A teaching workshop that runs water surveys with students needs an unmanned inflatable survey boat with a cable reel. It must follow a planned route on lakes, slow rivers and sheltered coastal water, stop over a point, and lower a water quality sonde to the bed. Today this is done by hand from a rowing boat, which is slow and puts people over deep water. The workshop will build the boats itself on plain machines, ten a year.

Two people carry the boat to the bank and launch it. It travels in a van and goes through an ordinary workshop door. It has to stand on the shore without resting on its propulsion. A puncture must not sink it. A forward camera with two lenses shows the water ahead.

The sonde is given: 45 mm in diameter, with an M36 x 1.5 neck, 24 V supply and RS-485 data. Weights or samplers screw into its M8 foot.

| Need | Target or limit |
|---|---|
| Number built | 10 a year |
| Length, beam, height | at most 2.0 x 1.4 x 0.9 m |
| Widest rigid part when packed | 750 mm |
| Mass ready to launch, without cargo | at most 50 kg |
| Cargo on deck | 10 kg |
| Sampling depth in still water | 50 m |
| Load on the line, sonde included | 5 kg |
| Time to raise it from 50 m | at most 6 min |
| Draught under way, loaded | at most 250 mm |
| Holding station, sonde down | in a current of 0.5 m/s |
| Running time | 2 h |
| Camera tilt, set by hand | at least 25° up and down |
| Electrical enclosures | IP67 |
| Damage | afloat with any one air chamber lost |
| Stop | a button, the hand radio or a lost link each stop every drive; restart only by a deliberate act |

# The design

## What the boat has to carry and resist

I allow 40 kg for the boat, 10 kg for cargo and 4.2 kg for a sampler below the 0.8 kg sonde with its collar: 54 kg afloat.

Holding station sets the power. At 0.5 m/s a plumb 6 mm tether drags at most ½ x 1,000 x 0.5² x 0.006 x 50 x 1.2 = 45 N. Two hulls with 0.04 m² under water add about 5 N. The thrusters must therefore give 50 N for hours, and the reel must pull √(50² + 45²) = 67 N.

## Two tubes, with the sonde between them

| Choice | Taken | Alternative | Why it loses |
|---|---|---|---|
| Hull | two tubes, 920 mm apart | one wide inflatable mat | the sonde needs a well through it, with more air seams |
| Tube | 280 mm | 200 mm | about 47 L a hull; with one chamber gone, some 68 L carry 54 kg and the deck is nearly awash |
| Steering | two fixed thrusters | one thruster and a rudder | a rudder has no grip at standstill, where the boat works |
| Holding the line | self-locking worm | spur gearmotor and brake | one more part to seal and power |

Each hull holds about 92 L: 64 in the straight tube, 6 in the stern and 22 in the bow. A cloth cone parts it into two chambers, the larger about 50 L. Losing that leaves over 130 L.

Loaded, the hulls sink about 100 mm. A 10 kg load at the deck's edge heels the boat by about 1°.

The skin is 1 mm coated polyester. At the valves' relief pressure of 0.3 bar the hoop load is 0.03 x 140 = 4.2 N/mm. A 50 mm strap laps each edge of the long seam by 25 mm, so its glue carries 0.17 MPa. Stern and bow are built from several pieces, so that the cloth stretches only about 2 % over its forms.

## A frame that lets go of its hulls

The frame is welded from 25 mm square rails and 20 x 1.5 mm tube. Each hull has three bonded saddles with spigots that slide into the cross tubes, one M5 bolt each. The two aft saddles are wide and stop the hull from rolling. With the hulls off, the frame is 628 mm wide.

If three mounts share 27 kg, each takes 88 N. At 154 mm from bolt to hull axis this is 13.6 N m. The spigot, less its bolt hole, has 223 mm³: 61 MPa. If the two wide saddles alone stop the roll, their spigots bear 20.4 N m: 91 MPa. The front cross tube bears most under the reel, 317 mm from the hull axis: at most 28 N m. Bored for the reel's bolts, it would keep only about 190 mm³ there; at 147 MPa it would yield at 1.4 times the load at rest, which leaves little for waves. Reel and deck therefore bolt to 4 mm tabs welded beside the tubes. On the full 375 mm³ the stress is 75 MPa, which allows 2.7 times the load at rest. A snag's 245 N on a single tab, 12 mm from its weld, gives 2.9 N m on 53 mm³, or 55 MPa.

The 3 mm deck is weakest beside its hatch. There 100 N on one side, at the middle of a 218 mm span, gives 5.5 N m on 119 x 3² / 6 = 178 mm³, or 31 MPa.

## Thrust, and getting ashore

Each bought ducted thruster gives 98 N at 850 W. At 22.2 V and 35 A it gives about 92 N. For 25 N each, power falls with thrust to the 1.5: 850 x (25/98)^1.5 = 110 W. Two thrusters and 30 W of electronics take 250 W. The packs hold 22.2 V x 30 Ah = 666 Wh, or 2.7 h with the reel at rest.

The ducts reach 78 mm below the keels. A sprung plunger pins each post at one of two heights, 90 mm apart. Raised, the ducts are 12 mm above the keels and the boat stands on its hulls.

## A reel that slips when the line snags

The drum lies across the bow over open water. It holds 55 m between 160 mm flanges; 5 m always stay on.

- **Torque:** 67 N on a full drum of 77 mm radius needs 5.2 N m. The worm gearmotor gives 3.8 N m through 24:60 teeth, rated 9 N m at the drum.
- **Speed:** at 27.5 rpm and a mean radius of 59 mm the line moves at 0.17 m/s, so 50 m take 4.9 min.
- **Snag:** the clutch slips at 4 N m, or 10 N m at the drum. That is 130 N on a full drum and 245 N on an empty one; the tether holds 1.5 kN, its collar 1 kN.
- **Teeth:** 10 N m on a 45 mm pitch radius is 222 N. On a 12 mm face of module 1.5, with a form factor of 0.42, the acetal sees 29 MPa.
- **Bearings:** a snag at the drum's end puts about 200 N on one 6001 bearing, far below its static rating of about 2.4 kN.

The gear drives the drum through three tie rods. The shaft only carries it, so its starboard end can be hollow and lead the sonde's cores to a slip ring.

The tether runs between two rollers about as wide as the drum. A light beam lies under each. The tether can break only one; the sonde's collar breaks both, which stops the reel and zeroes its count.

## Pieces and how they are made

At ten a year I avoid moulds that need metal tools.

| Pieces | Material | Process and what it asks |
|---|---|---|
| Tubes, bow panels, stern, baffle | coated fabric | cut flat, rolled or eased over forms; every air seam is lapped, strapped or taped |
| Nose cone, bow cap | PVC | vacuum-formed |
| Rails, tubes, hoops, posts | stainless 316 | sawn or bent, drilled, TIG-welded |
| Saddles | stainless 316 | laser-cut, rolled |
| Bolt tabs | stainless 316 | laser-cut, one edge ground to fit the tube |
| Deck, roof, cheeks, yoke | aluminium 5052 | laser-cut, folded |
| Housings, hubs, post clamps | aluminium 6061 | turned or milled |
| Shaft, spacers, pinion | stainless 316 | turned; pinion hobbed |
| Flanges, gear, fairlead | acetal | laser-cut, hobbed, milled or turned |
| Main and top box, lids | ASA | formed from sheet, with 3° draft |
| Small boxes, brackets, guard | ASA | filament printing |

I buy thrusters, gearmotor, packs, slip ring, sonde, camera, bearings, valves and electronic modules. The power and winch boards are our own.

## Leads, fuses and the stop

Two thrusters at 35 A and about 6 A for the rest make 76 A. A diode combiner may draw this from one pack, so each branch is rated 100 A with 16 mm² wire. The isolator sits in the fixed wall; only thin leads with plugs reach the lid from inside. Thruster leads hang in loops so that the posts can rise.

Button and radio fail-safe lie in one coil circuit with a self-holding relay, the contactor and the winch relay. Once dropped, all stay out until a fresh turn of the start switch or a radio start, which counts only if both switches read back open.

## Building and servicing it

1. Close each tube, bond in its baffle and fit the valves while the ends are open. Then glue on stern and bow, and test the chambers.
2. Weld the frame, with the bolt tabs flush with the tops of its tubes; bolt on deck and fairlead, and clamp in the thruster posts.
3. Build the reel on the bench, then mount it.
4. Fit winch box, main box and roof.
5. Slide on the hulls, lay the leads and connect the packs last.

The outer pack unplugs and lifts off. The inner one charges through the wall. The tether's plug is clamped outside the drum flange, so it can be changed with the reel in place.

## Check against the brief

| Target | Verdict |
|---|---|
| 10 a year | not shown: no process needs a metal mould, but laser-cutting and hobbing aren't plain machines. Question to the buyer: may such pieces be bought in? The hours per boat are to be worked out |
| Size | met: 1.74 x 1.21 x 0.78 m |
| Packed width | met: 628 mm |
| Mass | met by estimate: 40 kg; to be weighed |
| Deck cargo | met at rest: 31 MPa in the deck, at most 75 MPa in the cross tubes, which bear 2.7 times that load, and 91 MPa in the spigots, which bear 2.2 times; in waves to be tested |
| 50 m depth | met in still water: 55 - 5 = 50 m paid out |
| 5 kg on the line | met: 3.9 N m against 9 |
| Raising time | met: 4.9 min, plus a short creep at the end |
| Draught | met: about 180 mm with no sampler under the sonde; its foot hangs 90 mm deep, so a sampler may be 250 - 90 = 160 mm long, less any depth that trim adds at the bow; trim to be tested. Question to the buyer: are longer ones used? |
| Station in 0.5 m/s | 50 N against about 184 N; to be tested |
| 2 h | 2.7 h by calculation with the reel at rest; 666 / (250 + 78) = 2.0 h if it hauled throughout at 3.5 A; to be tested |
| Camera tilt | met: 30° each way |
| IP67 | to be tested by immersion |
| One chamber lost | met for buoyancy; the list is to be tested |
| Stop and restart | met by the circuit; each path to be tested |
| Planned route | autopilot and satellite receiver are fitted; route keeping is to be tested |
| Salt water | not shown: bare aluminium lies on stainless; insulation between them must be added |

These weak spots stay open:

- There is no level-wind, so turns can heap. The flanges stand only 3 mm above a full drum: they must grow, or a level-wind be added.
- If the line snags sideways while it winds at the drum's far end, up to about 200 N act along the shaft; a 3 mm cheek bends for good at about 100 N. Before release the cheeks must become 5 mm thick, for 100 x (5/3)² = 280 N.
- The spigots yield at about 2.2 times the load at rest, the cross tubes at about 2.7 times. How much waves add is not known, so a fully loaded boat stays out of them until a load test has shown what both bear. If that is too little, they need larger sections.
- A turn pays out 484 mm on a full drum but 258 mm near the end, so depth needs a calibrated table.
- In a current the tether streams away and the sonde hangs shallower; by how much is to be worked out.
- The thrusters are the lowest points under way, save for a sampler over 90 mm long, and do not kick up. Question to the buyer: how shallow are the routes?
- The sonde's foot, like the raised ducts, is only 12 mm above the keels, so a longer sampler is screwed on afloat and must come off before the boat lands.
- At full downward tilt the lens rims pass the camera yoke by only about 1 mm, so its front edge needs a bevel.

design.py (build123d, millimetres) builds the pieces and their assembly, and ends with product, the parts list, where each made piece names the folder of its shop programs. Its other words: bodies: what moves as one, the first standing still; joins: how the copies of a body hold; joints: a tree, each at 0 in the pose drawn; holds_by: the pair that keeps a setting, or hand, or load; stops: copies that meet at the end of a range; couples: gears, screws, belts and cables; cables: drawn only; order: each copy with the way it comes from, and how far; show: about six seconds of the product at work; digs: goes into the ground; carries: the load of its use; yearly: how many are made in a year; spec: the ratings, loads, sizes and flows of such a product; drives: what moves each axis; tools: tool points with their payload; balances: it walks, flies, swims or balances. Part 1 of 4:

FILE: design.py
"""Inflatable catamaran survey boat with a cable reel. X runs forward from the stern tips, Y to port, Z up from under the thruster ducts."""

from math import acos, asin, cos, degrees, pi, radians, sin, sqrt, tan

from build123d import *


# Hulls
HULL_Y, HULL_Z, HULL_R = 460, 220, 140
SKIN, BOND = 1, 0.1  # polyurethane-coated polyester and its glue line
STERN_X, BOW_X = 140, 1180  # ends of the straight tube
LAP = 30  # of stern, baffle and bow inside the tube
STRAP_W = 50  # over the tube's long seam
TAPE_W, TAPE_LAP = 30, 25  # under the bow's two seams, and past both their ends
TAPE_GAP = 1.5  # from a panel's edge to the step in the tape; glue fills it
LINER_R = HULL_R - SKIN - BOND
STERN_SEAMS = (25, 48, 70)  # degrees round the dome from the tube's end; each band of cloth then stretches by only 2 %
STERN_LAP = 20  # of each band under the one before; 0.1 MPa in the glue at the relief pressure
STERN_STEP = (1.5, 3)  # degrees past a seam: the band rises from under its neighbour between these
BOW_BEND = 1010  # radius of the bow's centre line
BOW_SWEEP = 28.5  # degrees
BOW_END_R = 71  # at the foot of the nose
BOW_STEPS = 9  # steps between the sections of the loft
NOSE_CONE, NOSE_TAPER = 30, 14
CAP_WALL = 2  # soft PVC of the bow cap
LINER_WALL = 1.5  # soft PVC of the nose cone
CAP_START = 0.5  # from the foot of the nose
PLEATS = 14
PLEAT_R = 5
PLEAT_LEAN = 20  # degrees
BAFFLE_X, BAFFLE_SLOPE = 770, 45  # foot of its cone, and degrees to the axis
BAFFLE_TIP, BAFFLE_ROUND = 15, 10  # radius of its flat tip, and of its two edges
VALVE_XS = (635, 890)
VALVE_ANGLE = 44  # degrees up the outer side
VALVE_D = 65
VALVE_THREAD = 36
VALVE_HOLE = 36.5
DOUBLER = (90, 90)
STRIP, STRAKE = (18, 2, 5), (35, 2, 3)  # rub strip, and the band between two of them: width, height at the edge and in the middle
STRIP_WRAP = 85  # degrees round the stern
UPPER_STRIP, LOWER_STRIP = (18, 56), (-7, 12)  # degrees above the level: along the tube, at the nose
STRAKE_ANGLES = [(a + b) / 2 for a, b in zip(UPPER_STRIP, LOWER_STRIP)]
KEEL = (88, 2, 2)
PAD, SADDLE = (90, 130), (38, 72)
WIDE_PAD, WIDE_SADDLE = (140, 240), (80, 200)  # the two aft mounts keep a hull from rolling
SADDLE_T, PATCH_CORNER = 5, 12
SADDLE_R = HULL_R + SKIN + 2 * BOND + SADDLE_T
EYE_D, EYE_HOLE, EYE_T, EYE_ANGLE = 14, 6, 4, 9.5  # on each front saddle, so many degrees above its spigot

# Frame
FRAME_Z, TUBE_D, TUBE_WALL = 260, 20, 1.5
RAIL = 25  # square tube
RAIL_R = 2
RAIL_Y = 285
RAIL_X0 = 238
RAIL_X1 = 1070
RAIL_HOLE = 20.25  # for a cross tube
CROSS_XS, REEL_TUBE_X = (410, 720), 938
FRONT_X, CROSS_END, MOUNT_BOLT_Y = 1050, 314, 306
MOUNT_XS = (*CROSS_XS, FRONT_X)
REEL_TUBE_END = RAIL_Y + RAIL / 2 - TUBE_WALL
MOUNT_ANGLE = degrees(asin((FRAME_Z - HULL_Z) / SADDLE_R))
BUSH_D, BUSH_WALL, BUSH_HOLE = 8, 1, 8.1
TAB, TAB_HOLE, TAB_EDGE = (22, 20, 4), 20, 8  # length, width, thickness; from its bolt to the tube's axis, and to its outer end
SPIGOT_D, SPIGOT_L = 16.6, 45
SPIGOT_HEAD = HULL_Y - SADDLE_R * cos(radians(MOUNT_ANGLE)) - CROSS_END
HOOP_X = 666
HOOP_FOOT = 294  # half length at the rail
HOOP_TOP = 126  # half length under the roof
HOOP_Y = 222
HOOP_KNEE_Z = 415
HOOP_BEND = 50  # centre-line radius
HOOP_BOLTS, VENT_HOLE = (-70, 0, 70), 4
DECK_T = 3
DECK_X0 = 342
DECK_X1 = REEL_TUBE_X + 33
DECK_X2 = 1064  # end of the tongue
DECK_Y = 225
DECK_LIP = 18  # height of the folded edge
TONGUE_Y = 156
DECK_BOLT_Y = 205
TETHER_WINDOW = (90, 172)  # round the fairlead's rollers
HATCH_X, HATCH = 800, (100, 200)  # for further instruments
DECK_Z = FRAME_Z + TUBE_D / 2 + DECK_T
ROOF_X = 682
ROOF_L = 485
ROOF_W = 525
ROOF_Z = 613
ROOF_T = 3
ROOF_LIP = 20
AERIAL_X, AERIAL_H, PLUG_GRIP = 272, 150, 0.7
CLEAR = {3: 3.4, 4: 4.5, 5: 5.5, 6: 6.6, 8: 8.5, 12: 12.5, 16: 16.5}
TAP_DRILL, TAP_ROOM = {3: 2.5, 4: 3.3, 5: 4.2, 6: 5, 8: 7, 10: 9}, 3  # M8 and M10 are fine threads

# Thrusters
POST_X, POST_Y, POST_TOP = 312, 252, 552
DUCT_R = 60
DUCT_BORE = 50
DUCT_L = 60
POD_R = 21
PROP_R = 48.5
PROP_PITCH = 70  # mm a turn
BLADES = 3
FOOT_Z = 128
FOOT = (50, 38)
FOOT_T = 4
FOOT_HOLES = (36, 24)
CLAMP_BOLT_XS = (-54, 19)  # from the post: the aft stud's wing nut has room for the fingers, the front one's lock nut is set once
CLAMP_END = 8  # past each stud
CLAMP_X0, CLAMP_X1 = CLAMP_BOLT_XS[0] - CLAMP_END, CLAMP_BOLT_XS[1] + CLAMP_END
CLAMP_H = 34
CLAMP_CHAMFER = 2
CLAMP_GAP = 1  # between the two halves
CLAMP_BACK = RAIL_Y - RAIL / 2 - POST_Y
INDEX_BACK = 26  # from the post to the inboard face of the clamp
CLAMP_STUD = 90  # a hexagon screw, threaded to its head and tight in the post clamp; only that low head faces the hull
POST_LIFT = 90  # raised by this, the ducts lie above the keels: ashore and in shallows
INDEX_THREAD, INDEX_PIN, INDEX_HOLE = 10, 5, 5.1  # a plunger sets the post's depth and heading
INDEX_REACH = 4  # of its pin into the post
CRUSH_D, CRUSH_HOLE, CRUSH_L = 10, 10.2, RAIL - TUBE_WALL

# Reel
REEL_X, REEL_Z = 1023, 372
FLANGE_D, FLANGE_T, DRUM_HALF = 160, 5, 86
WINDING_R, TETHER_D = 77, 6
TETHER_L, SPARE_R = 50000, 41  # what is paid out, and the radius of the 5 m that stay on the drum
CORE_D, CORE_WALL = 70, 2
HUB_BOSS = 26
HUB_COLLAR = 3
HUB_SPIGOT = 10
HUB_D = 65.7  # slides into the core
ROD_R = 24  # pitch radius of the tie rods
RODS = 3
ROD_L = 218
TAIL_SLOT, TAIL_SLOT_R = (44, 13), 42  # the tether's inner end and its plug pass the starboard flange here
TAIL_R = 52  # where that plug is clamped
TAIL_PLUG, TAIL_WAIST = (12, 14, 10), 9  # diameter, length toward the tether and toward its socket; diameter in the clamp
TAIL_THREAD, TAIL_NOSE = 8, 7  # M8 x 1 of IEC 61076-2-104
TAIL_SOCKET, ROTOR_LEAD = (11, 38), 3.5  # the lead's bare end passes sleeve, shaft and slots, and only then gets its socket
TAIL_CLAMP, TAIL_SCREWS = (32, 14, 14), 20
SUNK_HEAD = 9  # of ISO 10642 M4
SHAFT_D = 12
SHAFT_NEAR = -148  # starboard end
SHAFT_FAR = 130  # port end, flush with its bearing
SHAFT_BORE = 6.5
SHAFT_BORE_L = 48
SHAFT_THREAD = 14
KEY = 4  # DIN 6885 A 4 x 4
KEY_L = 16
KEY_Z = 82
KEY_SEAT = 2.5
KEYWAY_TO = 7.8  # from the axis
LEAD_SLOT, LEAD_SLOT_W, LEAD_SLOT_Z = 21, 5, -110
MODULE = 1.5
GEAR_TEETH = 60
PINION_TEETH = 24
BACKLASH = 0.2  # off each tooth
GEAR_BOSS_D = 66
GEAR_BOSS = 6
GEAR_FACE = 12
GEAR_BORE = 12.1
PINION_FACE = 14
PINION_BOSS_D = 24
PINION_BOSS = 11
MOTOR_SHAFT = 10
PINION_KEY, PINION_KEY_Z = 3, 15  # DIN 6885 A 3 x 3
PINION_KEY_SEAT, PINION_KEYWAY_TO = 1.8, 6.4
CLUTCH = (34, 12)  # cover of the gearmotor's slip clutch
GEAR_CENTRES, PINION_DIP = MODULE * (GEAR_TEETH + PINION_TEETH) / 2, 20
PINION_AT = (-GEAR_CENTRES * cos(radians(PINION_DIP)), -GEAR_CENTRES * sin(radians(PINION_DIP)))
GEARBOX = (64, 46, 36)
GEARBOX_SHIFT = -12
MOTOR_PILOT = 20
MOTOR_HOLES = (32, 30)
MOTOR_D = 40
MOTOR_L = 90
GUARD_GAP = 3  # round the tooth tips
GUARD_HOOD = 27  # radius round the pinion and the motor's screws
GUARD_WALL = 2
GUARD_H = 29
GUARD_LUG = 5.5
GUARD_SCREWS = ((-12, 31), (-12, -31))
GUARD_FRONT = (23, -50)
CHEEK_Y = 122  # inner face
CHEEK_T = 3
CHEEK_TOE = 154  # edge of the foot
CHEEK_BOLT_Y = 143
CHEEK_HEAD_R = 28
CHEEK_BAR = 13  # width of a leg
CHEEK_SILL = 18  # height of the window above the deck
CHEEK_ROOT = 16
CHEEK_X0, CHEEK_X1 = REEL_TUBE_X - CHEEK_BAR - REEL_X, FRONT_X + CHEEK_BAR - REEL_X
BEARING_D = 28  # 6001-2RS
BEARING_W = 8
BEARING_RACE = 17.1
BEARING_SEAT = 27.99  # K7
HOUSING_D = 54
HOUSING_L = 11
HOUSING_PILOT = 34
HOUSING_EYE = 23  # clears the inner ring
HOUSING_R = 22.5  # pitch radius of its screws
FLANGE_Y = DRUM_HALF + FLANGE_T
GEAR_END = FLANGE_Y + GEAR_BOSS + GEAR_FACE
SPACER_D, SPACER_BORE, SPACER_SLOT = 17, 12.1, 25
SLEEVE_D = 20
SLEEVE_L = 66
SLEEVE_NOSE = 5
SLEEVE_SEAT = 20  # depth for the shaft
SLEEVE_BORE = 8
SLEEVE_SCREWS = (11, 61)
RING_D = 32  # slip ring
RING_L = 34
PIN_D = 6  # torque pins
PIN_L = 72
PIN_THREAD = 7
PIN_RELIEF = 1.3
PIN_TOMMY = 2.5  # cross hole to tighten it by
RING_Y = CHEEK_Y + BEARING_W + SLEEVE_L + 2
FAIRLEAD_X, ROLLER_Z = 994, 261
ROLLER_D, ROLLER_GAP = 40, 7  # the tether rolls between two of them
ROLLER_X = (ROLLER_D + ROLLER_GAP) / 2
FAIRLEAD_Y, ROLLER_PLAY = 84, 0.5  # lets the tether follow its turns across the drum
ROLLER_L = 2 * (FAIRLEAD_Y - ROLLER_PLAY)
ROLLER_BORE, ROLLER_BORE_L = 8.2, 19  # runs wet on its pins
DOWEL, DOWEL_SEAT, DOWEL_IN = (8, 30), 7.97, 12  # ISO 2338 m6, pressed into the block
FAIRLEAD_BLOCK, HORN_R = (66, 30, 50), 20  # the horn takes a tether that leads sideways
FAIRLEAD_SCREW, FAIRLEAD_THREAD = (10, 17), 16
BEAM_X, BEAM_Z = 20, 233  # a light beam runs under each roller from block to block; the collar's cone breaks both 2 short of home, wherever it comes up
SENSOR_THREAD, SENSOR_L, SENSOR_SET = 8, 45, 5  # its lens lies so far back from the block's inner face
SPLITTER_X, SPLITTER, SPLITTER_NECK = 915, (20, 36, 16), 14
SONDE_Z = 250  # at home its collar lies between the rollers
SONDE_D = 45
SONDE_L = 160  # with the collar; at home it ends above the keels
COLLAR_D, COLLAR_TIP, COLLAR_L = 54, 10, 40
COLLAR_THREAD, COLLAR_THREAD_L = 36, 14
SONDE_GUARD, SONDE_FLOOR, SONDE_THREAD = 45, 10, 8  # a weight or a sampler screws into the guard's floor

# Boxes
WALL = 3
DRAFT = 3  # degrees
BOX_H = 163  # with the lid
RIM_Z = 120  # where box and lid meet
BOX_CORNER = 16
BOX_EDGE = 8
SKIRT = 12
SKIRT_GAP = 2
LEDGE = 5
LIP, LIP_REACH = (160, 28), 5  # a strip on each side of a lid reaches down inside the rim and keeps the wall from bowing in
GASKET_OUT, GASKET_IN = 1.5, 4.5  # from the rim's outer face
GASKET_T = 5  # free
GASKET_GAP = 3.5  # squeezed
MAIN_X = 517
MAIN = (352, 352)  # at the rim
TOP_X = 588
TOP = (280, 220)  # at the rim
TRAY_T = 5
TRAY_INSET = 17
PILLAR_INSET = 26
PILLAR_D = 12
PILLAR_THREAD = 15
PILLAR_TOMMY = 4  # cross hole to hold it by
BONDED_T = 1  # a bonded seal closes each screw hole in a box
TRAY_Z = WALL + BONDED_T + TRAY_T
PILLAR_L = BOX_H - WALL - TRAY_Z - BONDED_T
LID_Z = DECK_Z + BOX_H
PACK = (240, 110, 52)
PACK_LUG = 15
PACK_PANEL, PACK_PANEL_T = ((-90, 6), (6, 6), (-24, 44)), 2.5  # a sunk triangle in each long side: its corners, and its depth
PACK_HOLES = (256, 56)  # bolt pattern
PACK_SOCKETS, PACK_SOCKET_Z, PACK_SOCKET_D = (-35, -5), 29, 12  # two capped sockets in its front end
PACK_CHARGE, CHARGE_CAP = (-30, 38), (16, 8)
CAP_GRIP = 0.3  # the soft caps are pushed home by hand
PACK_FUSE, PACK_FUSE_AT = (44, 24, 2), (-86, -32)  # cover of the fuse at its plus terminal
STUD_NUT = 3.2  # keeps each stud of the outer pack tight in the lid when the pack is off
EAR = 3.5  # thickness of the bought units' lugs
TOP_PACK_AT = (-25, -80)
INNER_PACK_AT = (10, 85)
START_AT = (24, 36)  # the yellow switch on the lid; it has the isolator's case
ISOLATOR_WALL = (180, -42, 55)  # in the fixed aft wall, so that no heavy lead goes to the lid
ISOLATOR_SIDE = 50
ISOLATOR_HOLE = 38
ISOLATOR_SCREWS = 62
ISOLATOR_STUDS = 22  # M6, with room for 16 mm2 lugs and a socket
ISOLATOR_BOSS, ISOLATOR_DROP = 8, 22
# Glands and plugs in a wall: its side (degrees from the bow), place along it, height, thread
MAIN_WALL = {"starboard thruster": (180, 64, 66, 16), "port thruster": (180, 22, 66, 16), "plus": (180, 128, 66, 16), "minus": (180, 96, 92, 16), "charge": (180, -100, 90, 12),
             "aerial": (180, 128, 96, 12), "winch supply": (0, -118, 50, 12), "winch data": (0, -66, 50, 12), "monitor": (0, -138, 85, 12)}
MAIN_VENT, TOP_VENT = (180, -128, 66, 12), (180, 0, 80, 12)
TOP_WALL = {"camera": (0, -69, 30, 12)}
LID_PLUGS = {"supply": (-77, 10), "signal": (-77, 40), "network": (-77, 70), "stop": (125, 60)}  # undone, they free the main lid from the roof
FLOOR_GLANDS, GLAND_ROOM = {"supply": (-100, 4), "signal": (-100, 33), "network": (-100, 62)}, 23
GUSSET = 30
GUSSET_W = 20
GUSSET_T = 4
GUSSET_HOLE = 20
SEAL_T, SEAL_GAP = 1, 0.8  # flat rubber under the fittings in a wall, free and squeezed
# Bought modules: body, and place on the tray
MAIN_UNITS = {"Combiner": ((70, 40, 24), (-95, -128)), "Fuse holder": ((62, 26, 22), (-18, 10)), "Contactor": ((42, 42, 48), (18, -30)), "Branch fuses": ((62, 26, 22), (-14, -73)),
              "Minus bar": ((84, 18, 14), (-107, -96)), "Port controller": ((76, 34, 20), (-108, -22)), "Starboard controller": ((76, 34, 20), (-108, -64)),
              "Receiver": ((42, 26, 14), (10, -103)), "Serial server": ((62, 38, 18), (4, -138)), "Feed fuse": ((36, 14, 14), (76, 10))}
TOP_UNITS = {"12 V converter": ((50, 32, 18), (-68, -68)), "5 V converter": ((50, 32, 18), (-68, -30)), "Computer": ((92, 62, 26), (35, -55)), "Autopilot": ((70, 44, 16), (-35, 12)),
             "Network switch": ((76, 48, 22), (68, 10)), "Data radio": ((60, 40, 16), (-35, 64))}
COMPASS, COMPASS_AT = (50, 50, 16), (66, 66)  # the satellite receiver
STAND_H = 128  # lifts it to just under the lid, over 100 from every other module
STAND_FOOT, STAND_HOLES, STAND_POST = (74, 44), (40, 32), 10
UNITS = MAIN_UNITS | TOP_UNITS
SOCKETS = {"Combiner": 4, "Fuse holder": 2, "Contactor": 2, "Branch fuses": 3, "Minus bar": 6, "Port controller": 4, "Starboard controller": 4, "Receiver": 2, "Serial server": 2, "Feed fuse": 2,
           "12 V converter": 4, "5 V converter": 2, "Computer": 3, "Autopilot": 3, "Network switch": 5, "Data radio": 2}
SOCKET_H = 5
UNIT_EAR = 9
UNIT_SCREW = 5
COIL_SOCKET = (0, -14)
BOARD_T, BOARD_INSET, BOARD_LIFT = 1.6, 4.5, 6
POWER_BOARD, POWER_BOARD_AT, WINCH_BOARD = (104, 130), (105, -74), (90, 80)
POWER_PLUGS = {"battery": (-42, 46), "coil": (-42, 10), "port": (-44, -8), "starboard": (-44, -20), "receiver": (-44, -36), "server": (-22, -56), "monitor": (24, -56),
               "winch data": (0, -56), "winch supply": (42, -44), "autopilot": (44, -10), "top box": (42, 20), "start": (42, 32), "stop": (42, 44)}
WINCH_PLUGS = {"supply": (-36, 22), "data": (-38, -8), "motor": (36, -22), "encoder": (38, 0), "home": (38, 22), "tether": (-8, 30)}
WINCH_BOX = (120, 116, 49)
WINCH_AT = (866, -150)
WINCH_CORNER = 6
WINCH_SCREW = 7.5
WINCH_LID = 6
WINCH_RECESS = 25  # inside the lid, for a locknut and its socket
WINCH_FOOT = 12  # the wall that it stands on
INSERT, INSERT_ROOM = (6, 8), 1.5  # M5, melted into that wall
WINCH_SIDE = {name: (1 if x > 0 else -1, y) for name, (x, y) in WINCH_PLUGS.items() if name != "tether"} | {"supply": (-1, 35)}  # each entry lies beside its plug
ELBOW, ELBOW_LEAN = (20, 22, 32), 18  # the red supply plug: diameter, height, length of its arm; degrees from plumb
WINCH_GLAND_Z = 34
WINCH_BOLTS, WINCH_BOLT_Z = (-25, 25), 30
WINCH_RING_GLAND = WINCH_PLUGS["tether"]
WINCH_VENT = (-8, -18)
STOP_X = 818
STOP_BOX, STOP_CORNER = (44, 130, 77), 5
STOP_HOLE = 22.5
STOP_SCREW_Y = 57
STOP_GLAND = (30, 52)
STOP_BODY = 28
THIN_GASKET, THIN_GAP = 2, 1.4  # foam of the two small boxes, free and squeezed
PILOT, PILOT_L, BOSS_R = 2.4, 11, 3.5  # for thread-forming screws of 2.9

# Camera
BRACKET_X1 = 830
BRACKET_W = 116
BRACKET_Z0 = 636
BRACKET_Z1 = 686
BRACKET_WALL = 4
BRACKET_NOSE = 14  # bevel under the camera
BRACKET_BOLT_Y = 30
BRACKET_BOLT_Z = (BRACKET_Z0 + BRACKET_Z1) / 2
TILT_X, TILT_Z, TILT = 815, 720, 30
CAMERA = (36, 128, 40)
LENS_D = 38
LENS_Y = 45
LENS_X = 38
WINDOW_D = 24
YOKE_T = 2
YOKE_L = 30
YOKE_HEAD_R = 19
YOKE_BOLT_Y = 22
STOP_R = 12  # radius of the tilt stop
STOP_SLOT = 5.9
YOKE_Y = CAMERA[1] / 2 + 1

# Standard parts: head diameter, head height, key; nuts across flats, hexagon height, height
CAP_HEAD = {3: (5.5, 3, 2.5), 4: (7, 4, 3), 5: (8.5, 5, 4), 6: (10, 6, 5)}
BUTTON_HEAD = {3: (5.7, 1.65, 2), 4: (7.6, 2.2, 2.5), 5: (9.5, 2.75, 3)}
NYLOCK = {4: (7, 3.2, 5), 5: (8, 4.7, 6.2), 6: (10, 5.2, 7)}
BONDED = {3: (3.6, 7.5), 4: (4.9, 8.6), 5: (5.7, 10)}  # bore, diameter
GLAND = {12: (15, 16.8, 22, 6.5), 16: (19, 21.3, 25, 9)}  # across flats, cap, height, bore
GLAND_THREAD, CONNECTOR_H, CAPPED_H = 8, 46, 20
PANEL_HEX = {12: 17, 16: 22}  # across the flats of a connector and of a locknut
WASHER_T, WIDE_WASHER_T = 1.6, 1.2  # M6 and M5

UP, DOWN = (Align.CENTER, Align.CENTER, Align.MIN), (Align.CENTER, Align.CENTER, Align.MAX)
SIDES = (-1, 1)


def polar(r, angle):
    return r * cos(radians(angle)), r * sin(radians(angle))


def corners(length, width):
    return [(a * length / 2, b * width / 2) for a in SIDES for b in SIDES]


def facing(at, way):
    return Plane(at, z_dir=way).location


def turned(*outline):
    """A half section in the XZ plane from (radius, z) corners."""
    with BuildSketch(Plane.XZ) as half:
        Polygon(*outline, align=None)
    return half.sketch


# Hulls, about their own axis


def bow_station(s):
    """Plane and radius of the bow's section, from s = 0 at the tube to 1 at the nose."""
    ahead, rise = polar(1, BOW_SWEEP * s)
    plane = Plane((BOW_X + BOW_BEND * rise, 0, BOW_BEND * (1 - ahead)), x_dir=(0, 1, 0), z_dir=(ahead, 0, rise))
    return plane, LINER_R - (LINER_R - BOW_END_R) * (1.25 * s**2 - 0.25 * s**3)


BOW_STATIONS = [(k / BOW_STEPS, *bow_station(k / BOW_STEPS)) for k in range(BOW_STEPS + 1)]
NOSE = bow_station(1)[0]
IN_NOSE = NOSE.location.inverse()
NOSE_SKIN = SKIN * cos(radians(NOSE_TAPER))
CONE_START, CONE_LIFT = SKIN + BOND, -NOSE_SKIN - BOND
TOP_LAP = LAP + 2 * LINER_R * tan(radians(BOW_SWEEP))  # both ends of a bow panel are cut square to the nose, so it laps further on top
BOW_CUT = (IN_NOSE * Pos(BOW_X - LAP, 0, -LINER_R)).position.Z


def half_ring(r, wall, side):
    with BuildSketch() as ring:
        Circle(r)
        if wall:
            Circle(r - wall, mode=Mode.SUBTRACT)
        split(bisect_by=Plane.YZ, keep=Keep.TOP if side > 0 else Keep.BOTTOM)
    return ring.sketch


def nose_radius(z, lift=0):
    return BOW_END_R - z * tan(radians(NOSE_TAPER)) + lift / cos(radians(NOSE_TAPER))


def nose_outline(lift, start=0):
    """Half section of the nose, a cone that runs into a ball, lifted off the skin."""
    slope, rim = tan(radians(NOSE_TAPER)), nose_radius(NOSE_CONE)
    centre, ball = NOSE_CONE - rim * slope, rim / cos(radians(NOSE_TAPER)) + lift
    end = Vector(0, centre) + Vector(polar(ball, NOSE_TAPER))
    with BuildSketch(Plane.XZ) as outline:
        with BuildLine():
            Polyline((0, centre + ball), (0, start), (nose_radius(start, lift), start), end)
            RadiusArc(end, (0, centre + ball), -ball)
        make_face()
    return outline.sketch


def strip_section(r, angle, width, edge, crown):
    """Section of a strip that lies on a tube of radius r."""
    half = degrees(width / 2 / r)
    with BuildSketch() as section:
        with BuildLine():
            ThreePointArc(polar(r, angle - half), polar(r, angle), polar(r, angle + half))
            Line(polar(r, angle + half), polar(r + edge, angle + half))
            ThreePointArc(polar(r + edge, angle + half), polar(r + crown, angle), polar(r + edge, angle - half))
            Line(polar(r + edge, angle - half), polar(r, angle - half))
        make_face()
    return section.sketch


def make_hull_tube():
    """The valves lie on top and the long seam underneath."""
    with BuildPart() as tube:
        with BuildSketch(Plane.YZ.offset(STERN_X)):
            Circle(HULL_R)
            Circle(HULL_R - SKIN, mode=Mode.SUBTRACT)
        extrude(amount=BOW_X - STERN_X)
        with Locations(*[(x, 0, HULL_R) for x in VALVE_XS]):
            Hole(VALVE_HOLE / 2, depth=10)
    return tube.part


def make_seam_strap():  # of the tube's own cloth; it laps both edges of the long seam from end to end
    inner = HULL_R + BOND
    with BuildPart() as strap:
        extrude(Plane.YZ.offset(STERN_X) * strip_section(inner, 90, STRAP_W * inner / (inner + SKIN / 2), SKIN, SKIN), amount=BOW_X - STERN_X, dir=(1, 0, 0))
    return strap.part


def bow_half(side, inset, wall, past=0):
    """One side of the bow about the nose, from inside the tube to the end of the cone; solid if it has no wall."""
    ends = [(nose_radius(z) - inset, z) for z in (0, NOSE_CONE + past)]
    with BuildPart() as half:
        loft([IN_NOSE * (plane * half_ring(r - inset, wall, side)) for _, plane, r in BOW_STATIONS])
        extrude(IN_NOSE * (Plane.YZ.offset(BOW_X) * half_ring(LINER_R - inset, wall, side)), amount=TOP_LAP + 2 * past + 1, dir=(0, *polar(-1, 90 + BOW_SWEEP)))
        revolve(Rot(0, 0, -90 * side) * turned(*ends, *[(r - wall if wall else 0, z) for r, z in reversed(ends)]), Axis.Z, 180)
        split(bisect_by=Plane.XY.offset(BOW_CUT - past))
    return half.part


def make_bow_panel(side):  # it stops short of the round nose, so the cloth stretches by only 2 %
    return bow_half(side, 0, SKIN)


def make_left_bow_panel():
    return make_bow_panel(1)


def make_right_bow_panel():
    return make_bow_panel(-1)


def make_nose_cone():  # seamless; it laps inside both bow panels and shuts the front chamber under the bow cap
    with BuildPart() as cone:
        revolve(nose_outline(CONE_LIFT, CONE_START) - nose_outline(CONE_LIFT - LINER_WALL, CONE_START), Axis.Z)
    return cone.part


def make_seam_tape(angle):
    """Starts on the tube, steps onto the panels, backs their seam and ends inside the nose cone."""
    step, on_panel = Plane.YZ.offset(BOW_X - (TOP_LAP if angle > 0 else LAP) - TAPE_GAP), 2 * SKIN + BOND
    on_cone = [nose_radius(z, CONE_LIFT - LINER_WALL - BOND) - SKIN for z in (SKIN, SKIN + TAPE_LAP)]
    riser = nose_radius(SKIN) - SKIN - BOND - on_cone[0]

    def section(r, thickness=SKIN):
        return strip_section(r, angle, TAPE_W, thickness, thickness)

    with BuildPart() as tape:
        loft([plane * section(r - on_panel) for _, plane, r in BOW_STATIONS])
        extrude(step * section(LINER_R - on_panel), amount=BOW_X - step.origin.X, dir=(1, 0, 0))
        extrude(step * section(LINER_R - on_panel, on_panel), amount=SKIN, dir=(-1, 0, 0))
        extrude(step.offset(-SKIN) * section(LINER_R - SKIN), amount=TAPE_LAP, dir=(-1, 0, 0))
        extrude(NOSE * section(on_cone[0], riser), amount=SKIN, dir=NOSE.z_dir)
        loft([NOSE.offset(z) * section(r) for z, r in zip((SKIN, SKIN + TAPE_LAP), on_cone)])
    return tape.part


def stern_form(seam, inset):
    """The solid dome toward -X, inset from the skin. Ahead of seam it lies one cloth deeper; without a seam it runs on into the tube."""
    r = LINER_R - inset
    with BuildPart() as solid:
        with BuildSketch():
            with BuildLine():
                if seam:
                    low = r - SKIN - BOND
                    foot, top = polar(low, 90 + seam + STERN_STEP[0]), polar(r, 90 + seam + STERN_STEP[1])
                    Polyline((-r, 0), (0, 0), (0, low))
                    RadiusArc((0, low), foot, -low)
                    Line(foot, top)
                else:
                    top = (0, r)
                    Polyline((-r, 0), (2 * LAP, 0), (2 * LAP, r), top)
                RadiusArc(top, (-r, 0), -r)
            make_face()
        revolve(axis=Axis.X)
    return solid.part


def stern_piece(seam, next_seam):
    """Coated fabric from its lap under one seam to the next seam, or to the tip."""
    front = -LINER_R * sin(radians(seam) - STERN_LAP / LINER_R) if seam else LAP
    with BuildPart() as piece:
        add(stern_form(seam, 0))
        add(stern_form(seam, SKIN), mode=Mode.SUBTRACT)
        split(bisect_by=Plane.YZ.offset(front), keep=Keep.BOTTOM)
        if next_seam:
            split(bisect_by=Plane.YZ.offset(-LINER_R * sin(radians(next_seam))))
    return piece.part


# Each stern band and the baffle is a flat sector of cloth, closed by a welded lap of 25 that is not drawn


def make_large_stern_band():
    return stern_piece(None, STERN_SEAMS[0])


def make_middle_stern_band():
    return stern_piece(*STERN_SEAMS[:2])


def make_small_stern_band():
    return stern_piece(*STERN_SEAMS[1:])


def make_stern_cap():  # a disc of the same cloth
    return stern_piece(STERN_SEAMS[2], None)


def baffle_form(inset, skirt=LAP):
    """The solid cone toward -X on its skirt, inset from the cloth's outside."""
    r, shoulder = LINER_R - inset, inset * tan(radians(BAFFLE_SLOPE / 2))
    tip = inset - (LINER_R - BAFFLE_TIP) / tan(radians(BAFFLE_SLOPE))
    with BuildPart() as solid:
        with BuildSketch():
            with BuildLine():
                FilletPolyline((skirt, r), (shoulder, r), (tip, r + (tip - shoulder) * tan(radians(BAFFLE_SLOPE))), (tip, 0), radius=BAFFLE_ROUND - inset)
                Polyline((tip, 0), (skirt, 0), (skirt, r))
            make_face()
        revolve(axis=Axis.X)
    return solid.part


def make_baffle():  # a cone of the tube's cloth that parts each hull into two chambers, and turns over toward the softer one
    with BuildPart() as baffle:
        add(baffle_form(0))
        add(baffle_form(SKIN), mode=Mode.SUBTRACT)
    return baffle.part


def make_baffle_tape():  # folded between cone and tube, so that the baffle pulls on a lap whichever way it is pressed
    fold = Vector(-BOND / sin(radians(BAFFLE_SLOPE)), LINER_R)
    with BuildPart() as tape:
        with BuildSketch():
            with BuildLine():
                FilletPolyline(fold - (TAPE_W, 0), fold, fold - polar(TAPE_W, BAFFLE_SLOPE), radius=1.5 * SKIN)
                offset(amount=SKIN, side=Side.RIGHT)
            make_face()
        revolve(axis=Axis.X)
    return tape.part


def pleated_nose(lift, start):
    with BuildPart() as solid:
        revolve(Rot(0, 0, 90) * nose_outline(lift, start), Axis.Z)
        with PolarLocations(BOW_END_R - PLEAT_R / 2 + 0.5, PLEATS):
            with Locations(Rot(0, -PLEAT_LEAN, 0) * Pos(0, 0, start - 2 * PLEAT_R)):
                Cylinder(PLEAT_R + lift, NOSE_CONE + 2 * PLEAT_R - start, align=UP)
        split(bisect_by=Plane.XY.offset(start))
    return solid.part


def make_bow_cap():
    with BuildPart() as cap:
        add(pleated_nose(BOND + CAP_WALL, CAP_START))
        add(pleated_nose(BOND, 0), mode=Mode.SUBTRACT)
    return cap.part


def make_rub_strip(profile, angles, side):
    first, last = (a if side > 0 else 180 - a for a in angles)
    stern = Plane.YZ.offset(STERN_X)
    with BuildPart() as strip:
        loft([plane * strip_section(r + BOND, first + (last - first) * s**2, *profile) for s, plane, r in BOW_STATIONS])
        extrude(stern * strip_section(HULL_R + BOND, first, *profile), amount=BOW_X - STERN_X, dir=(1, 0, 0))
        revolve(stern * strip_section(LINER_R + BOND, first, *profile), Axis((STERN_X, 0, 0), (0, 0, side)), STRIP_WRAP)
    return strip.part


def make_keel_strip():
    with BuildPart() as strip:
        loft([plane * strip_section(r + BOND, -90, *KEEL) for _, plane, r in BOW_STATIONS])
        extrude(Plane.YZ.offset(STERN_X) * strip_section(HULL_R + BOND, -90, *KEEL), amount=BOW_X - STERN_X, dir=(1, 0, 0))
    return strip.part


def patch(outer, thickness, size, corner):
    """A rolled patch on top of a tube along X; its width is measured in mid-thickness."""
    length, width = size
    inner = outer - thickness
    with BuildPart() as rolled:
        extrude(Plane.YZ * strip_section(inner, 90, width * inner / (outer - thickness / 2), thickness, thickness), amount=length / 2, both=True)
        fillet(rolled.edges().filter_by(lambda e: e.length < 1.1 * thickness), corner)
    return rolled.part


def make_valve_doubler():
    with BuildPart() as doubler:
        add(patch(LINER_R, SKIN, DOUBLER, PATCH_CORNER))
        with Locations((0, 0, HULL_R)):
            Hole(VALVE_HOLE / 2)
    return doubler.part


def make_hull_pad():
    return patch(HULL_R + BOND + SKIN, SKIN, PAD, PATCH_CORNER)


def make_saddle():
    return patch(SADDLE_R, SADDLE_T, SADDLE, PATCH_CORNER)


def make_saddle_eye():
    """Takes a mooring line. It is drawn about the hull's axis, and stands on the saddle's curve."""
    with BuildPart() as eye:
        with BuildSketch():
            with Locations((0, SADDLE_R + EYE_D / 2)):
                Circle(EYE_D / 2)
                Rectangle(EYE_D, EYE_D, align=(Align.CENTER, Align.MAX))
                Circle(EYE_HOLE / 2, mode=Mode.SUBTRACT)
            Circle(SADDLE_R, mode=Mode.SUBTRACT)
        extrude(amount=EYE_T)
    return eye.part


def make_wide_pad():
    return patch(HULL_R + BOND + SKIN, SKIN, WIDE_PAD, PATCH_CORNER)


def make_wide_saddle():
    return patch(SADDLE_R, SADDLE_T, WIDE_SADDLE, PATCH_CORNER)


def make_valve():
    with BuildPart() as valve:
        with Locations((0, 0, HULL_R + 3)):
            Cylinder(VALVE_D / 2, 10, align=DOWN)
        fillet(valve.edges().sort_by(Axis.Z)[-1], 2)
        Cylinder(HULL_R, 2 * VALVE_D, rotation=(0, 90, 0), mode=Mode.SUBTRACT)
        with Locations((0, 0, HULL_R + 2)):
            Cylinder(VALVE_THREAD / 2, 34, align=DOWN)
            Cylinder(20, 4, align=UP)
            Box(6, 30, 8, align=UP)
        with Locations((0, 0, HULL_R - 32)):
            Cylinder(12, 26, align=UP, mode=Mode.SUBTRACT)
    return valve.part


def make_valve_nut():
    with BuildPart() as nut:
        with Locations((0, 0, HULL_R - 18)):
            Cylinder(29, 18, align=UP)
            with PolarLocations(30, 6):
                Cylinder(4, 10, align=UP, mode=Mode.SUBTRACT)
        Cylinder(LINER_R - SKIN, 2 * VALVE_D, rotation=(0, 90, 0), mode=Mode.INTERSECT)
        with Locations((0, 0, HULL_R)):
            Hole(VALVE_THREAD / 2)
    return nut.part


def make_spigot():
    """The pin points down Z; the mitred head is welded to the saddle."""
    r = SPIGOT_D / 2
    with BuildPart() as spigot:
        revolve(turned((0, -SPIGOT_L), (r - 1, -SPIGOT_L), (r, 1 - SPIGOT_L), (r, 0), (TUBE_D / 2, 0), (TUBE_D / 2, TUBE_D), (0, TUBE_D)), Axis.Z)
        split(bisect_by=Plane((0, 0, SPIGOT_HEAD), z_dir=(-sin(radians(MOUNT_ANGLE)), 0, cos(radians(MOUNT_ANGLE)))), keep=Keep.BOTTOM)
        with Locations(Plane.YZ * Pos(0, MOUNT_BOLT_Y - CROSS_END)):
            Hole(CLEAR[5] / 2)
    return spigot.part


# Frame

RAIL_CLAMP_XS = [POST_X + x for x in CLAMP_BOLT_XS]
RAIL_VENT_XS = [HOOP_X + s * HOOP_FOOT for s in SIDES]


def make_side_rail():
    """The starboard rail; turned over, it is the port one."""
    with BuildPart() as rail:
        with BuildSketch(Plane.YZ.offset(RAIL_X0)):
            RectangleRounded(RAIL, RAIL, RAIL_R)
            RectangleRounded(RAIL - 2 * TUBE_WALL, RAIL - 2 * TUBE_WALL, RAIL_R - TUBE_WALL, mode=Mode.SUBTRACT)
        extrude(amount=RAIL_X1 - RAIL_X0)
        inboard = Plane.XZ.offset(-RAIL / 2).rotated((180, 0, 0))
        with Locations(*[inboard * Pos(x, 0) for x in MOUNT_XS]):
            Hole(RAIL_HOLE / 2)
        with Locations(inboard * Pos(REEL_TUBE_X, 0)):
            Hole(RAIL_HOLE / 2, depth=RAIL / 2)
        with Locations(*[inboard * Pos(x, 0) for x in RAIL_CLAMP_XS]):
            Hole(CLEAR[6] / 2)
        with Locations(*[Plane.XZ.offset(RAIL / 2) * Pos(x, 0) for x in RAIL_CLAMP_XS]):
            Hole(CRUSH_HOLE / 2, depth=RAIL / 2)
        with Locations(*[(x, 0) for x in RAIL_VENT_XS]):
            Hole(VENT_HOLE / 2)
        with Locations((AERIAL_X, 0, RAIL / 2)):
            Hole(CLEAR[5] / 2)
            Hole(CRUSH_HOLE / 2, depth=RAIL / 2)
    return rail.part


def make_crush_sleeve():  # takes a bolt's pull through the rail
    with BuildPart() as sleeve:
        Cylinder(CRUSH_D / 2, CRUSH_L, align=DOWN)
        Hole(CRUSH_D / 2 - TUBE_WALL)
    return sleeve.part


def make_bolt_bush():  # takes a bolt's pull through a round tube
    with BuildPart() as bush:
        Cylinder(BUSH_D / 2, TUBE_D)
        Hole(BUSH_D / 2 - BUSH_WALL)
    return bush.part


def both_sides(*ys):
    return [s * y for y in ys for s in SIDES]


def frame_tube(end, bolts=()):
    with BuildPart() as tube:
        with BuildSketch(Plane.XZ):
            Circle(TUBE_D / 2)
            Circle(TUBE_D / 2 - TUBE_WALL, mode=Mode.SUBTRACT)
        extrude(amount=end, both=True)
        for y in bolts:
            with Locations((0, y)):
                Hole(CLEAR[5] / 2)
    return tube.part


def make_cross_tube():
    return frame_tube(CROSS_END, both_sides(MOUNT_BOLT_Y))


def make_reel_tube():
    return frame_tube(REEL_TUBE_END)


def make_bolt_tab():
    """Takes a bolt beside a tube, so that the tube stays whole. It is drawn about its hole, at the height of the tube's axis."""
    length, width, thickness = TAB
    with BuildPart() as tab:
        with BuildSketch(Plane.XZ):
            with Locations((TAB_EDGE, TUBE_D / 2)):
                Rectangle(length, thickness, align=(Align.MAX, Align.MAX))
            with Locations((-TAB_HOLE, 0)):
                Circle(TUBE_D / 2, mode=Mode.SUBTRACT)
        extrude(amount=width / 2, both=True)
        Hole(CLEAR[5] / 2)
    return tab.part


RAIL_TOP = FRAME_Z + RAIL / 2
HOOP_LEAN, HOOP_RISE = RAIL_Y - HOOP_Y, ROOF_Z - ROOF_T - TUBE_D / 2 - RAIL_TOP
HOOP_HALF = [(HOOP_FOOT, 0, 0), (HOOP_FOOT, 0, HOOP_KNEE_Z - RAIL_TOP), (HOOP_TOP, HOOP_LEAN, HOOP_RISE)]
HOOP_PATH = [*HOOP_HALF, *[(-x, y, z) for x, y, z in reversed(HOOP_HALF)]]


def make_roof_hoop():
    with BuildPart() as hoop:
        with BuildLine() as path:
            FilletPolyline(*HOOP_PATH, radius=HOOP_BEND)
        with BuildSketch(Plane(HOOP_PATH[0])):
            Circle(TUBE_D / 2)
            Circle(TUBE_D / 2 - TUBE_WALL, mode=Mode.SUBTRACT)
        sweep(path=path.wire())
        with Locations(*[(x, HOOP_LEAN, HOOP_RISE) for x in HOOP_BOLTS]):
            Hole(BUSH_HOLE / 2)
    return hoop.part


def bent_edge(t, height):
    """Section of an edge that is bent up at a radius of one thickness. It starts at the origin, on the sheet's underside, and its outer face lies 2 t further on."""
    with BuildSketch() as section:
        with Locations((0, 2 * t)):
            Circle(2 * t)
            Circle(t, mode=Mode.SUBTRACT)
        Rectangle(2 * t, 2 * t, align=Align.MIN, mode=Mode.INTERSECT)
        with Locations((t, 2 * t)):
            Rectangle(t, height - 2 * t, align=Align.MIN)
    return section.sketch


def pillars(size):
    return corners(size[0] - 2 * PILLAR_INSET, size[1] - 2 * PILLAR_INSET)


def wall_out(size, side, height):
    """Distance from a box's middle to the outside of its wall."""
    return size[side % 180 != 0] / 2 - (RIM_Z - height) * tan(radians(DRAFT))


DECK_BOLTS = [(x + TAB_HOLE, s * DECK_BOLT_Y) for x in (*CROSS_XS, REEL_TUBE_X) for s in SIDES]
CHEEK_BOLT_XS = (REEL_TUBE_X + TAB_HOLE, FRONT_X - TAB_HOLE)
CHEEK_BOLTS = [(x, s * CHEEK_BOLT_Y) for x in CHEEK_BOLT_XS for s in SIDES]
WINCH_FEET = [(WINCH_AT[0] + WINCH_BOLT_Z, WINCH_AT[1] + y) for y in WINCH_BOLTS]
FAIRLEAD_SCREWS = [(FAIRLEAD_X + x, y) for x, y in corners(2 * FAIRLEAD_SCREW[0], 2 * (FAIRLEAD_Y + FAIRLEAD_SCREW[1]))]
DECK_LIP_X1 = DECK_X1 - 3 * TUBE_D


def deck_outline():
    """The deck's flat part, with a tongue under the reel."""
    edge = DECK_Y - 2 * DECK_T
    with BuildSketch() as deck:
        with Locations((DECK_X0, 0)):
            Rectangle(DECK_X1 - DECK_X0, 2 * edge, align=(Align.MIN, Align.CENTER))
            Rectangle(DECK_X2 - DECK_X0, 2 * TONGUE_Y, align=(Align.MIN, Align.CENTER))
        fillet(deck.vertices().filter_by(lambda v: v.X > DECK_X0), 6)
        with Locations((FAIRLEAD_X, 0)):
            RectangleRounded(*TETHER_WINDOW, 4, mode=Mode.SUBTRACT)
        with Locations((SPLITTER_X, 0)):
            Circle(CLEAR[12] / 2, mode=Mode.SUBTRACT)
        with Locations((HATCH_X, 0)):
            RectangleRounded(*HATCH, 15, mode=Mode.SUBTRACT)
        with Locations(*DECK_BOLTS, *CHEEK_BOLTS, *WINCH_FEET, *FAIRLEAD_SCREWS, *[(MAIN_X + x, y) for x, y in pillars(MAIN)]):
            Circle(CLEAR[5] / 2, mode=Mode.SUBTRACT)
    return deck.sketch


def make_deck():
    with BuildPart() as deck:
        extrude(deck_outline(), amount=DECK_T)
        lip = extrude(Plane.YZ.offset(DECK_X0) * Pos(DECK_Y - 2 * DECK_T, 0) * bent_edge(DECK_T, DECK_LIP), amount=DECK_LIP_X1 - DECK_X0, dir=(1, 0, 0))
        mirror(lip, Plane.XZ)
    return deck.part


ROOF_BOLTS = [(HOOP_X + x, s * HOOP_Y) for x in HOOP_BOLTS for s in SIDES]
GUSSET_Y = wall_out(TOP, 90, 0) + SEAL_GAP
GUSSET_FEET = [(TOP_X, s * (GUSSET_Y + GUSSET_HOLE)) for s in SIDES]
STOP_SCREWS = [(STOP_X, s * STOP_SCREW_Y) for s in SIDES]
ROOF_FLAT = (ROOF_L - 4 * ROOF_T, ROOF_W - 4 * ROOF_T)
ROOF_RELIEF = 1


def roof_outline():
    with BuildSketch() as roof:
        with Locations((ROOF_X, 0)):
            Rectangle(*ROOF_FLAT)
        with Locations(*ROOF_BOLTS, *[(TOP_X + x, y) for x, y in pillars(TOP)]):
            Circle(CLEAR[5] / 2, mode=Mode.SUBTRACT)
        with Locations(*GUSSET_FEET):
            Circle(CLEAR[4] / 2, mode=Mode.SUBTRACT)
        with Locations(*STOP_SCREWS):
            Circle(CLEAR[3] / 2, mode=Mode.SUBTRACT)
        with Locations(*[(TOP_X + x, y) for x, y in FLOOR_GLANDS.values()]):
            Circle(GLAND_ROOM / 2, mode=Mode.SUBTRACT)
    return roof.sketch


def make_roof():
    """Its top is z = 0; four edges are folded down."""
    with BuildPart() as roof:
        extrude(roof_outline(), amount=-ROOF_T)
        for k in range(4):
            out, along = ROOF_FLAT[k % 2] / 2, ROOF_FLAT[1 - k % 2] / 2
            edge = Pos(ROOF_X, 0) * Rot(0, 0, 90 * k) * Pos(out, 0) * Rot(-90, 0, 0)
            extrude(edge * bent_edge(ROOF_T, ROOF_LIP), amount=along - ROOF_RELIEF, both=True)
    return roof.part


def make_rail_plug():
    with BuildPart() as plug:
        with BuildSketch():
            RectangleRounded(RAIL, RAIL, RAIL_R)
        extrude(amount=3)
        chamfer(plug.edges().group_by(Axis.Z)[-1], 1)
        with BuildSketch():
            RectangleRounded(RAIL - 2 * TUBE_WALL + PLUG_GRIP, RAIL - 2 * TUBE_WALL + PLUG_GRIP, 1)
            Rectangle(18, 18, mode=Mode.SUBTRACT)
        extrude(amount=-8)
    return plug.part


def make_aerial():
    with BuildPart() as aerial:
        revolve(turned((0, -35), (2.5, -35), (2.5, 0), (8, 0), (8, 14), (3.5, 24), (2.5, AERIAL_H), (0, AERIAL_H)), Axis.Z)
    return aerial.part


# Thrusters


POST_L = POST_TOP - FOOT_Z - FOOT_T
INDEX_ZS = [FRAME_Z - FOOT_Z - FOOT_T - lift for lift in (0, POST_LIFT)]


def make_post():
    with BuildPart() as post:
        Cylinder(TUBE_D / 2, POST_L, align=UP)
        Hole(TUBE_D / 2 - TUBE_WALL)
        with Locations(*[Plane.XZ * Pos(0, z) for z in INDEX_ZS]):
            Hole(INDEX_HOLE / 2)
    return post.part


def make_post_plug():
    bore = TUBE_D / 2 - TUBE_WALL + PLUG_GRIP / 2
    with BuildPart() as plug:
        revolve(turned((0, 0), (bore - 2, 0), (bore - 2, -10), (bore, -10), (bore, 0), (TUBE_D / 2, 0), (TUBE_D / 2, 2), (bore, 3), (0, 3)), Axis.Z)
    return plug.part


def make_foot_plate():
    with BuildPart() as plate:
        with BuildSketch():
            RectangleRounded(*FOOT, 6)
            Circle(3, mode=Mode.SUBTRACT)  # drains the post
            with Locations(*corners(*FOOT_HOLES)):
                Circle(CLEAR[4] / 2, mode=Mode.SUBTRACT)
        extrude(amount=FOOT_T)
    return plate.part

def clamp_outline(back):
    with BuildSketch() as outline:
        with Locations((CLAMP_X0, -back)):
            Rectangle(CLAMP_X1 - CLAMP_X0, back - CLAMP_GAP / 2, align=Align.MIN)
        chamfer(outline.vertices().group_by(Axis.Y)[0], CLAMP_CHAMFER)
        Circle(TUBE_D / 2, mode=Mode.SUBTRACT)
    return outline.sketch


def clamp_half(back, holes):
    """holes: place along the half, diameter."""
    with BuildPart() as clamp:
        extrude(clamp_outline(back), amount=CLAMP_H / 2, both=True)
        for x, d in holes:
            with Locations(Plane.XZ * Pos(x, 0)):
                Hole(d / 2)
    return clamp.part


def make_post_clamp():  # the half that both studs screw fast to the rail
    return clamp_half(CLAMP_BACK, [(x, 6) for x in CLAMP_BOLT_XS])


def make_index_clamp():  # the inboard half, with a thread for the plunger; it slides on the studs, and the wing nut levers it shut
    return clamp_half(INDEX_BACK, [(0, INDEX_THREAD), *[(x, CLEAR[6]) for x in CLAMP_BOLT_XS]])


PLUNGER_NOSE = INDEX_BACK - TUBE_D / 2 - 0.5


def make_index_plunger():  # its body, sprung pin and knob are drawn as one piece
    pin, body, tip = INDEX_PIN / 2, INDEX_THREAD / 2, TUBE_D / 2 - INDEX_REACH - INDEX_BACK
    with BuildPart() as plunger:
        revolve(turned((0, tip), (pin - 0.5, tip), (pin, tip + 0.5), (pin, -PLUNGER_NOSE), (body, -PLUNGER_NOSE), (body, 0), (6, 0), (6, 20), (10.5, 23), (10.5, 28), (8, 30), (0, 30)), Axis.Z)
        extrude(hexagon(13), amount=5)
    return plunger.part


def make_wing_nut():
    with BuildPart() as nut:
        revolve(turned((0, 0), (6, 0), (5, 9), (0, 9)), Axis.Z)
        with BuildSketch(Plane.YZ):
            Polygon((4, 1), (15, 9), (15, 13), (12, 15), (9, 15), (4.5, 8), align=None)
            mirror(about=Plane.YZ)
        extrude(amount=1.2, both=True)
        Hole(3)
    return nut.part


def tapped(d, depth):
    """A blind tapped hole down from z = 0, with the drill's room beyond the thread."""
    core, floor = TAP_DRILL[d] / 2, -depth - TAP_ROOM
    with BuildPart() as hole:
        revolve(turned((0, 0), (d / 2, 0), (d / 2, -depth), (core, -depth), (core, floor), (0, floor - 0.6 * core)), Axis.Z)
    return hole.part


def drilled(d, depth):
    """A blind hole down from z = 0, with a lead-in and the drill's point."""
    with BuildPart() as hole:
        revolve(turned((0, 0), (d / 2 + 0.5, 0), (d / 2, -0.5), (d / 2, -depth), (0, -depth - 0.3 * d)), Axis.Z)
    return hole.part


def make_thruster():  # duct, vanes, motor pod and foot of the bought unit
    half = DUCT_L / 2
    with BuildPart() as thruster:
        with BuildSketch() as duct:
            with BuildLine():
                Polyline((half - 12, DUCT_BORE), (-half, DUCT_BORE), (-half, DUCT_BORE + 3), (half - 4, DUCT_R))
                ThreePointArc((half - 4, DUCT_R), (half, DUCT_R - 5), (half - 12, DUCT_BORE))
            make_face()
        revolve(axis=Axis.X)
        with BuildSketch():
            with Locations((half, 0)):
                Ellipse(45, POD_R)
                Rectangle(45, POD_R, align=Align.MIN, mode=Mode.INTERSECT)
                Rectangle(half - 8, POD_R, align=(Align.MAX, Align.MIN))
                Rectangle(half + 20, 4, align=(Align.MAX, Align.MIN))
        revolve(axis=Axis.X)
        with Locations(*[Rot(120 * k, 0, 0) * Pos(16, 0, POD_R - 2) for k in range(3)]):
            Box(14, 4, DUCT_BORE - POD_R + 4, align=UP)
        with BuildSketch(Plane.XY.offset(DUCT_BORE + 2)):
            RectangleRounded(*FOOT, 6)
        extrude(amount=FOOT_Z - DUCT_R - DUCT_BORE - 2)
        with Locations((half + 12, 0, 0)):
            Cylinder(6, POD_R + 4, align=UP)
        with Locations(*[(x, y, FOOT_Z - DUCT_R) for x, y in corners(*FOOT_HOLES)]):
            Hole(2, depth=10)
    return thruster.part


def make_propeller(hand):  # rotor bell and blades of the bought unit, right-handed for 1
    chords = ((POD_R - 5, 20), (30, 29), (40, 31), (46, 23), (PROP_R - 0.5, 12))
    sections = [Pos(-8, 0, r) * Rot(0, 0, 90 + degrees(asin(PROP_PITCH / sqrt(PROP_PITCH**2 + (2 * pi * r) ** 2)))) * Ellipse(chord / 2, 3 - r / 25) for r, chord in chords]
    blade = loft(sections)
    with BuildPart() as propeller:
        with BuildSketch():
            with Locations((-22, 0)):
                Ellipse(26, POD_R)
                Rectangle(26, POD_R, align=(Align.MAX, Align.MIN), mode=Mode.INTERSECT)
                Rectangle(29.5, POD_R, align=Align.MIN)
            with Locations((-20.1, 0)):
                Rectangle(30, 4.05, align=Align.MIN, mode=Mode.SUBTRACT)
        revolve(axis=Axis.X)
        with Locations(*[Rot(360 / BLADES * k, 0, 0) for k in range(BLADES)]):
            add(blade)
        if hand < 0:
            mirror(about=Plane.XZ, mode=Mode.REPLACE)
    return propeller.part


# Reel: round pieces stand on Z, which points to port; their X points forward


ROD_PLACES = [polar(ROD_R, 180 + 360 / RODS * k) for k in range(RODS)]


TAIL_SCREW_PLACES = [(s * TAIL_SCREWS / 2 - TAIL_R, 0) for s in SIDES]


def flange_outline(slotted=False):
    with BuildSketch() as outline:
        Circle(FLANGE_D / 2)
        Circle(HUB_BOSS / 2 + 0.1, mode=Mode.SUBTRACT)
        with Locations(*ROD_PLACES):
            Circle(CLEAR[5] / 2, mode=Mode.SUBTRACT)
        if slotted:
            with Locations((0, -TAIL_SLOT_R)):
                SlotOverall(*TAIL_SLOT, mode=Mode.SUBTRACT)
    return outline.sketch


def make_drum_flange():
    with BuildPart() as flange:
        extrude(flange_outline(), amount=FLANGE_T)
    return flange.part


def make_lead_flange():
    """The starboard flange. The tether's end comes out through its slot; the clamp's screws lie flush on the drum's side."""
    with BuildPart() as flange:
        extrude(flange_outline(slotted=True), amount=FLANGE_T)
        with Locations(*[Pos(*place) * Rot(180, 0, 0) for place in TAIL_SCREW_PLACES]):
            CounterSinkHole(CLEAR[4] / 2, SUNK_HEAD / 2, counter_sink_angle=90)
    return flange.part


def make_tether_plug():  # moulded onto the tether
    r, waist, half = TAIL_PLUG[0] / 2, TAIL_WAIST / 2, TAIL_CLAMP[1] / 2 + 0.1
    tail, head, nose = -TAIL_PLUG[1], TAIL_PLUG[2], TAIL_THREAD / 2
    with BuildPart() as plug:
        revolve(turned((0, tail), (waist, tail), (r, tail + 3), (r, -half), (waist, -half), (waist, half), (r, half), (r, head), (nose, head), (nose, head + TAIL_NOSE), (0, head + TAIL_NOSE)), Axis.Z)
    return plug.part


def make_lead_socket():  # screw terminals in a sealed body with a gland; it comes off the rotor's lead without a cut
    r, length, mouth = TAIL_SOCKET[0] / 2, TAIL_SOCKET[1], TAIL_THREAD / 2
    with BuildPart() as socket:
        revolve(turned((mouth, 0), (r, 0), (r, 9), (r - 1, 9), (r - 1, 11), (r, 11), (r, length - 4), (ROTOR_LEAD, length), (0, length), (0, TAIL_NOSE + 1), (mouth, TAIL_NOSE + 1)), Axis.Z)
    return socket.part


def make_plug_clamp():  # straddles the plug's waist and takes the tether's pull
    length, width, height = TAIL_CLAMP
    with BuildPart() as clamp:
        with BuildSketch():
            RectangleRounded(length, width, 3)
        extrude(amount=height)
        with BuildSketch(Plane.XZ):
            SlotCenterToCenter(TAIL_PLUG[0], TAIL_WAIST, rotation=90)
        extrude(amount=width, both=True, mode=Mode.SUBTRACT)
        with GridLocations(TAIL_SCREWS, 0, 2, 1):
            Hole(CLEAR[4] / 2)
    return clamp.part


HUB_L = FLANGE_T + HUB_COLLAR + HUB_SPIGOT
HUB_OUTLINE = [(HUB_D / 2 - 0.5, -HUB_COLLAR - HUB_SPIGOT), (HUB_D / 2, 0.5 - HUB_COLLAR - HUB_SPIGOT), (HUB_D / 2, -HUB_COLLAR), (CORE_D / 2, -HUB_COLLAR),
               (CORE_D / 2, 0), (HUB_BOSS / 2, 0), (HUB_BOSS / 2, FLANGE_T - 0.5), (HUB_BOSS / 2 - 0.5, FLANGE_T)]


def bored(r, z0, z1, lead=0.5):
    """Corners of a bore with a lead-in at each end, from z1 down to z0."""
    return [(r + lead, z1), (r, z1 - lead), (r, z0 + lead), (r + lead, z0)]


def make_drum_hub():
    with BuildPart() as hub:
        revolve(turned(*HUB_OUTLINE, *bored(SHAFT_D / 2 + 0.01, FLANGE_T - HUB_L, FLANGE_T)), Axis.Z)
        Box(KEYWAY_TO, KEY, 2 * HUB_L, align=(Align.MIN, Align.CENTER, Align.CENTER), mode=Mode.SUBTRACT)
        with Locations(*ROD_PLACES):
            Hole(CLEAR[5] / 2)
    return hub.part


CORE_HALF = DRUM_HALF - HUB_COLLAR


def make_drum_core():
    with BuildPart() as core:
        Cylinder(CORE_D / 2, 2 * CORE_HALF)
        Hole(CORE_D / 2 - CORE_WALL)
    return core.part


def make_winding():  # 55 m of tether, drawn as one solid that keeps its size when paid out
    """The tether as it lies on the drum, turn beside turn and a little heaped."""
    turns = int(2 * DRUM_HALF / TETHER_D)
    pitch = (2 * DRUM_HALF - 1) / turns
    edge = [(WINDING_R - 3 + 4 * sin(pi * k / turns) ** 2 * cos(5 * pi * k / turns), pitch * (k - turns / 2)) for k in range(turns + 1)]
    with BuildPart() as winding:
        with BuildSketch(Plane.XZ):
            with BuildLine():
                for a, b in zip(edge, edge[1:]):
                    SagittaArc(a, b, -TETHER_D / 3)
                Polyline(edge[-1], (CORE_D / 2, edge[-1][1]), (CORE_D / 2, edge[0][1]), edge[0])
            make_face()
        revolve(axis=Axis.Z)
    return winding.part


def gear_outline(teeth):
    """Involute teeth of 20 degrees, the first on +X."""
    pitch = MODULE * teeth / 2
    base, root, tip = pitch * cos(radians(20)), pitch - 1.25 * MODULE, pitch + MODULE

    def involute(r):
        return tan(acos(min(base / r, 1))) - acos(min(base / r, 1))

    flank = [(r, degrees((pi * MODULE / 2 - BACKLASH) / (2 * pitch) + involute(pitch) - involute(r))) for r in (root, pitch - MODULE / 2, pitch + MODULE / 4, tip)]
    with BuildSketch() as outline:
        with BuildLine():
            for k in range(teeth):
                at, step = 360 / teeth * k, 360 / teeth
                Spline(*[polar(r, at - a) for r, a in flank])
                RadiusArc(polar(tip, at - flank[-1][1]), polar(tip, at + flank[-1][1]), -tip)
                Spline(*[polar(r, at + a) for r, a in reversed(flank)])
                RadiusArc(polar(root, at + flank[0][1]), polar(root, at + step - flank[0][1]), -root)
        make_face()
    return outline.sketch


def make_drum_gear():
    with BuildPart() as gear:
        extrude(Pos(0, 0, GEAR_BOSS) * gear_outline(GEAR_TEETH), amount=GEAR_FACE, dir=(0, 0, 1))
        Cylinder(GEAR_BOSS_D / 2, GEAR_BOSS, align=UP)
        revolve(turned((0, 0), (0, GEAR_BOSS + GEAR_FACE), *bored(GEAR_BORE / 2, 0, GEAR_BOSS + GEAR_FACE)), Axis.Z, mode=Mode.SUBTRACT)
        with Locations(*ROD_PLACES):
            Hole(CLEAR[5] / 2)
    return gear.part


PINION_L = PINION_FACE + PINION_BOSS
PINION_SCREW_Z = PINION_FACE + PINION_BOSS / 2
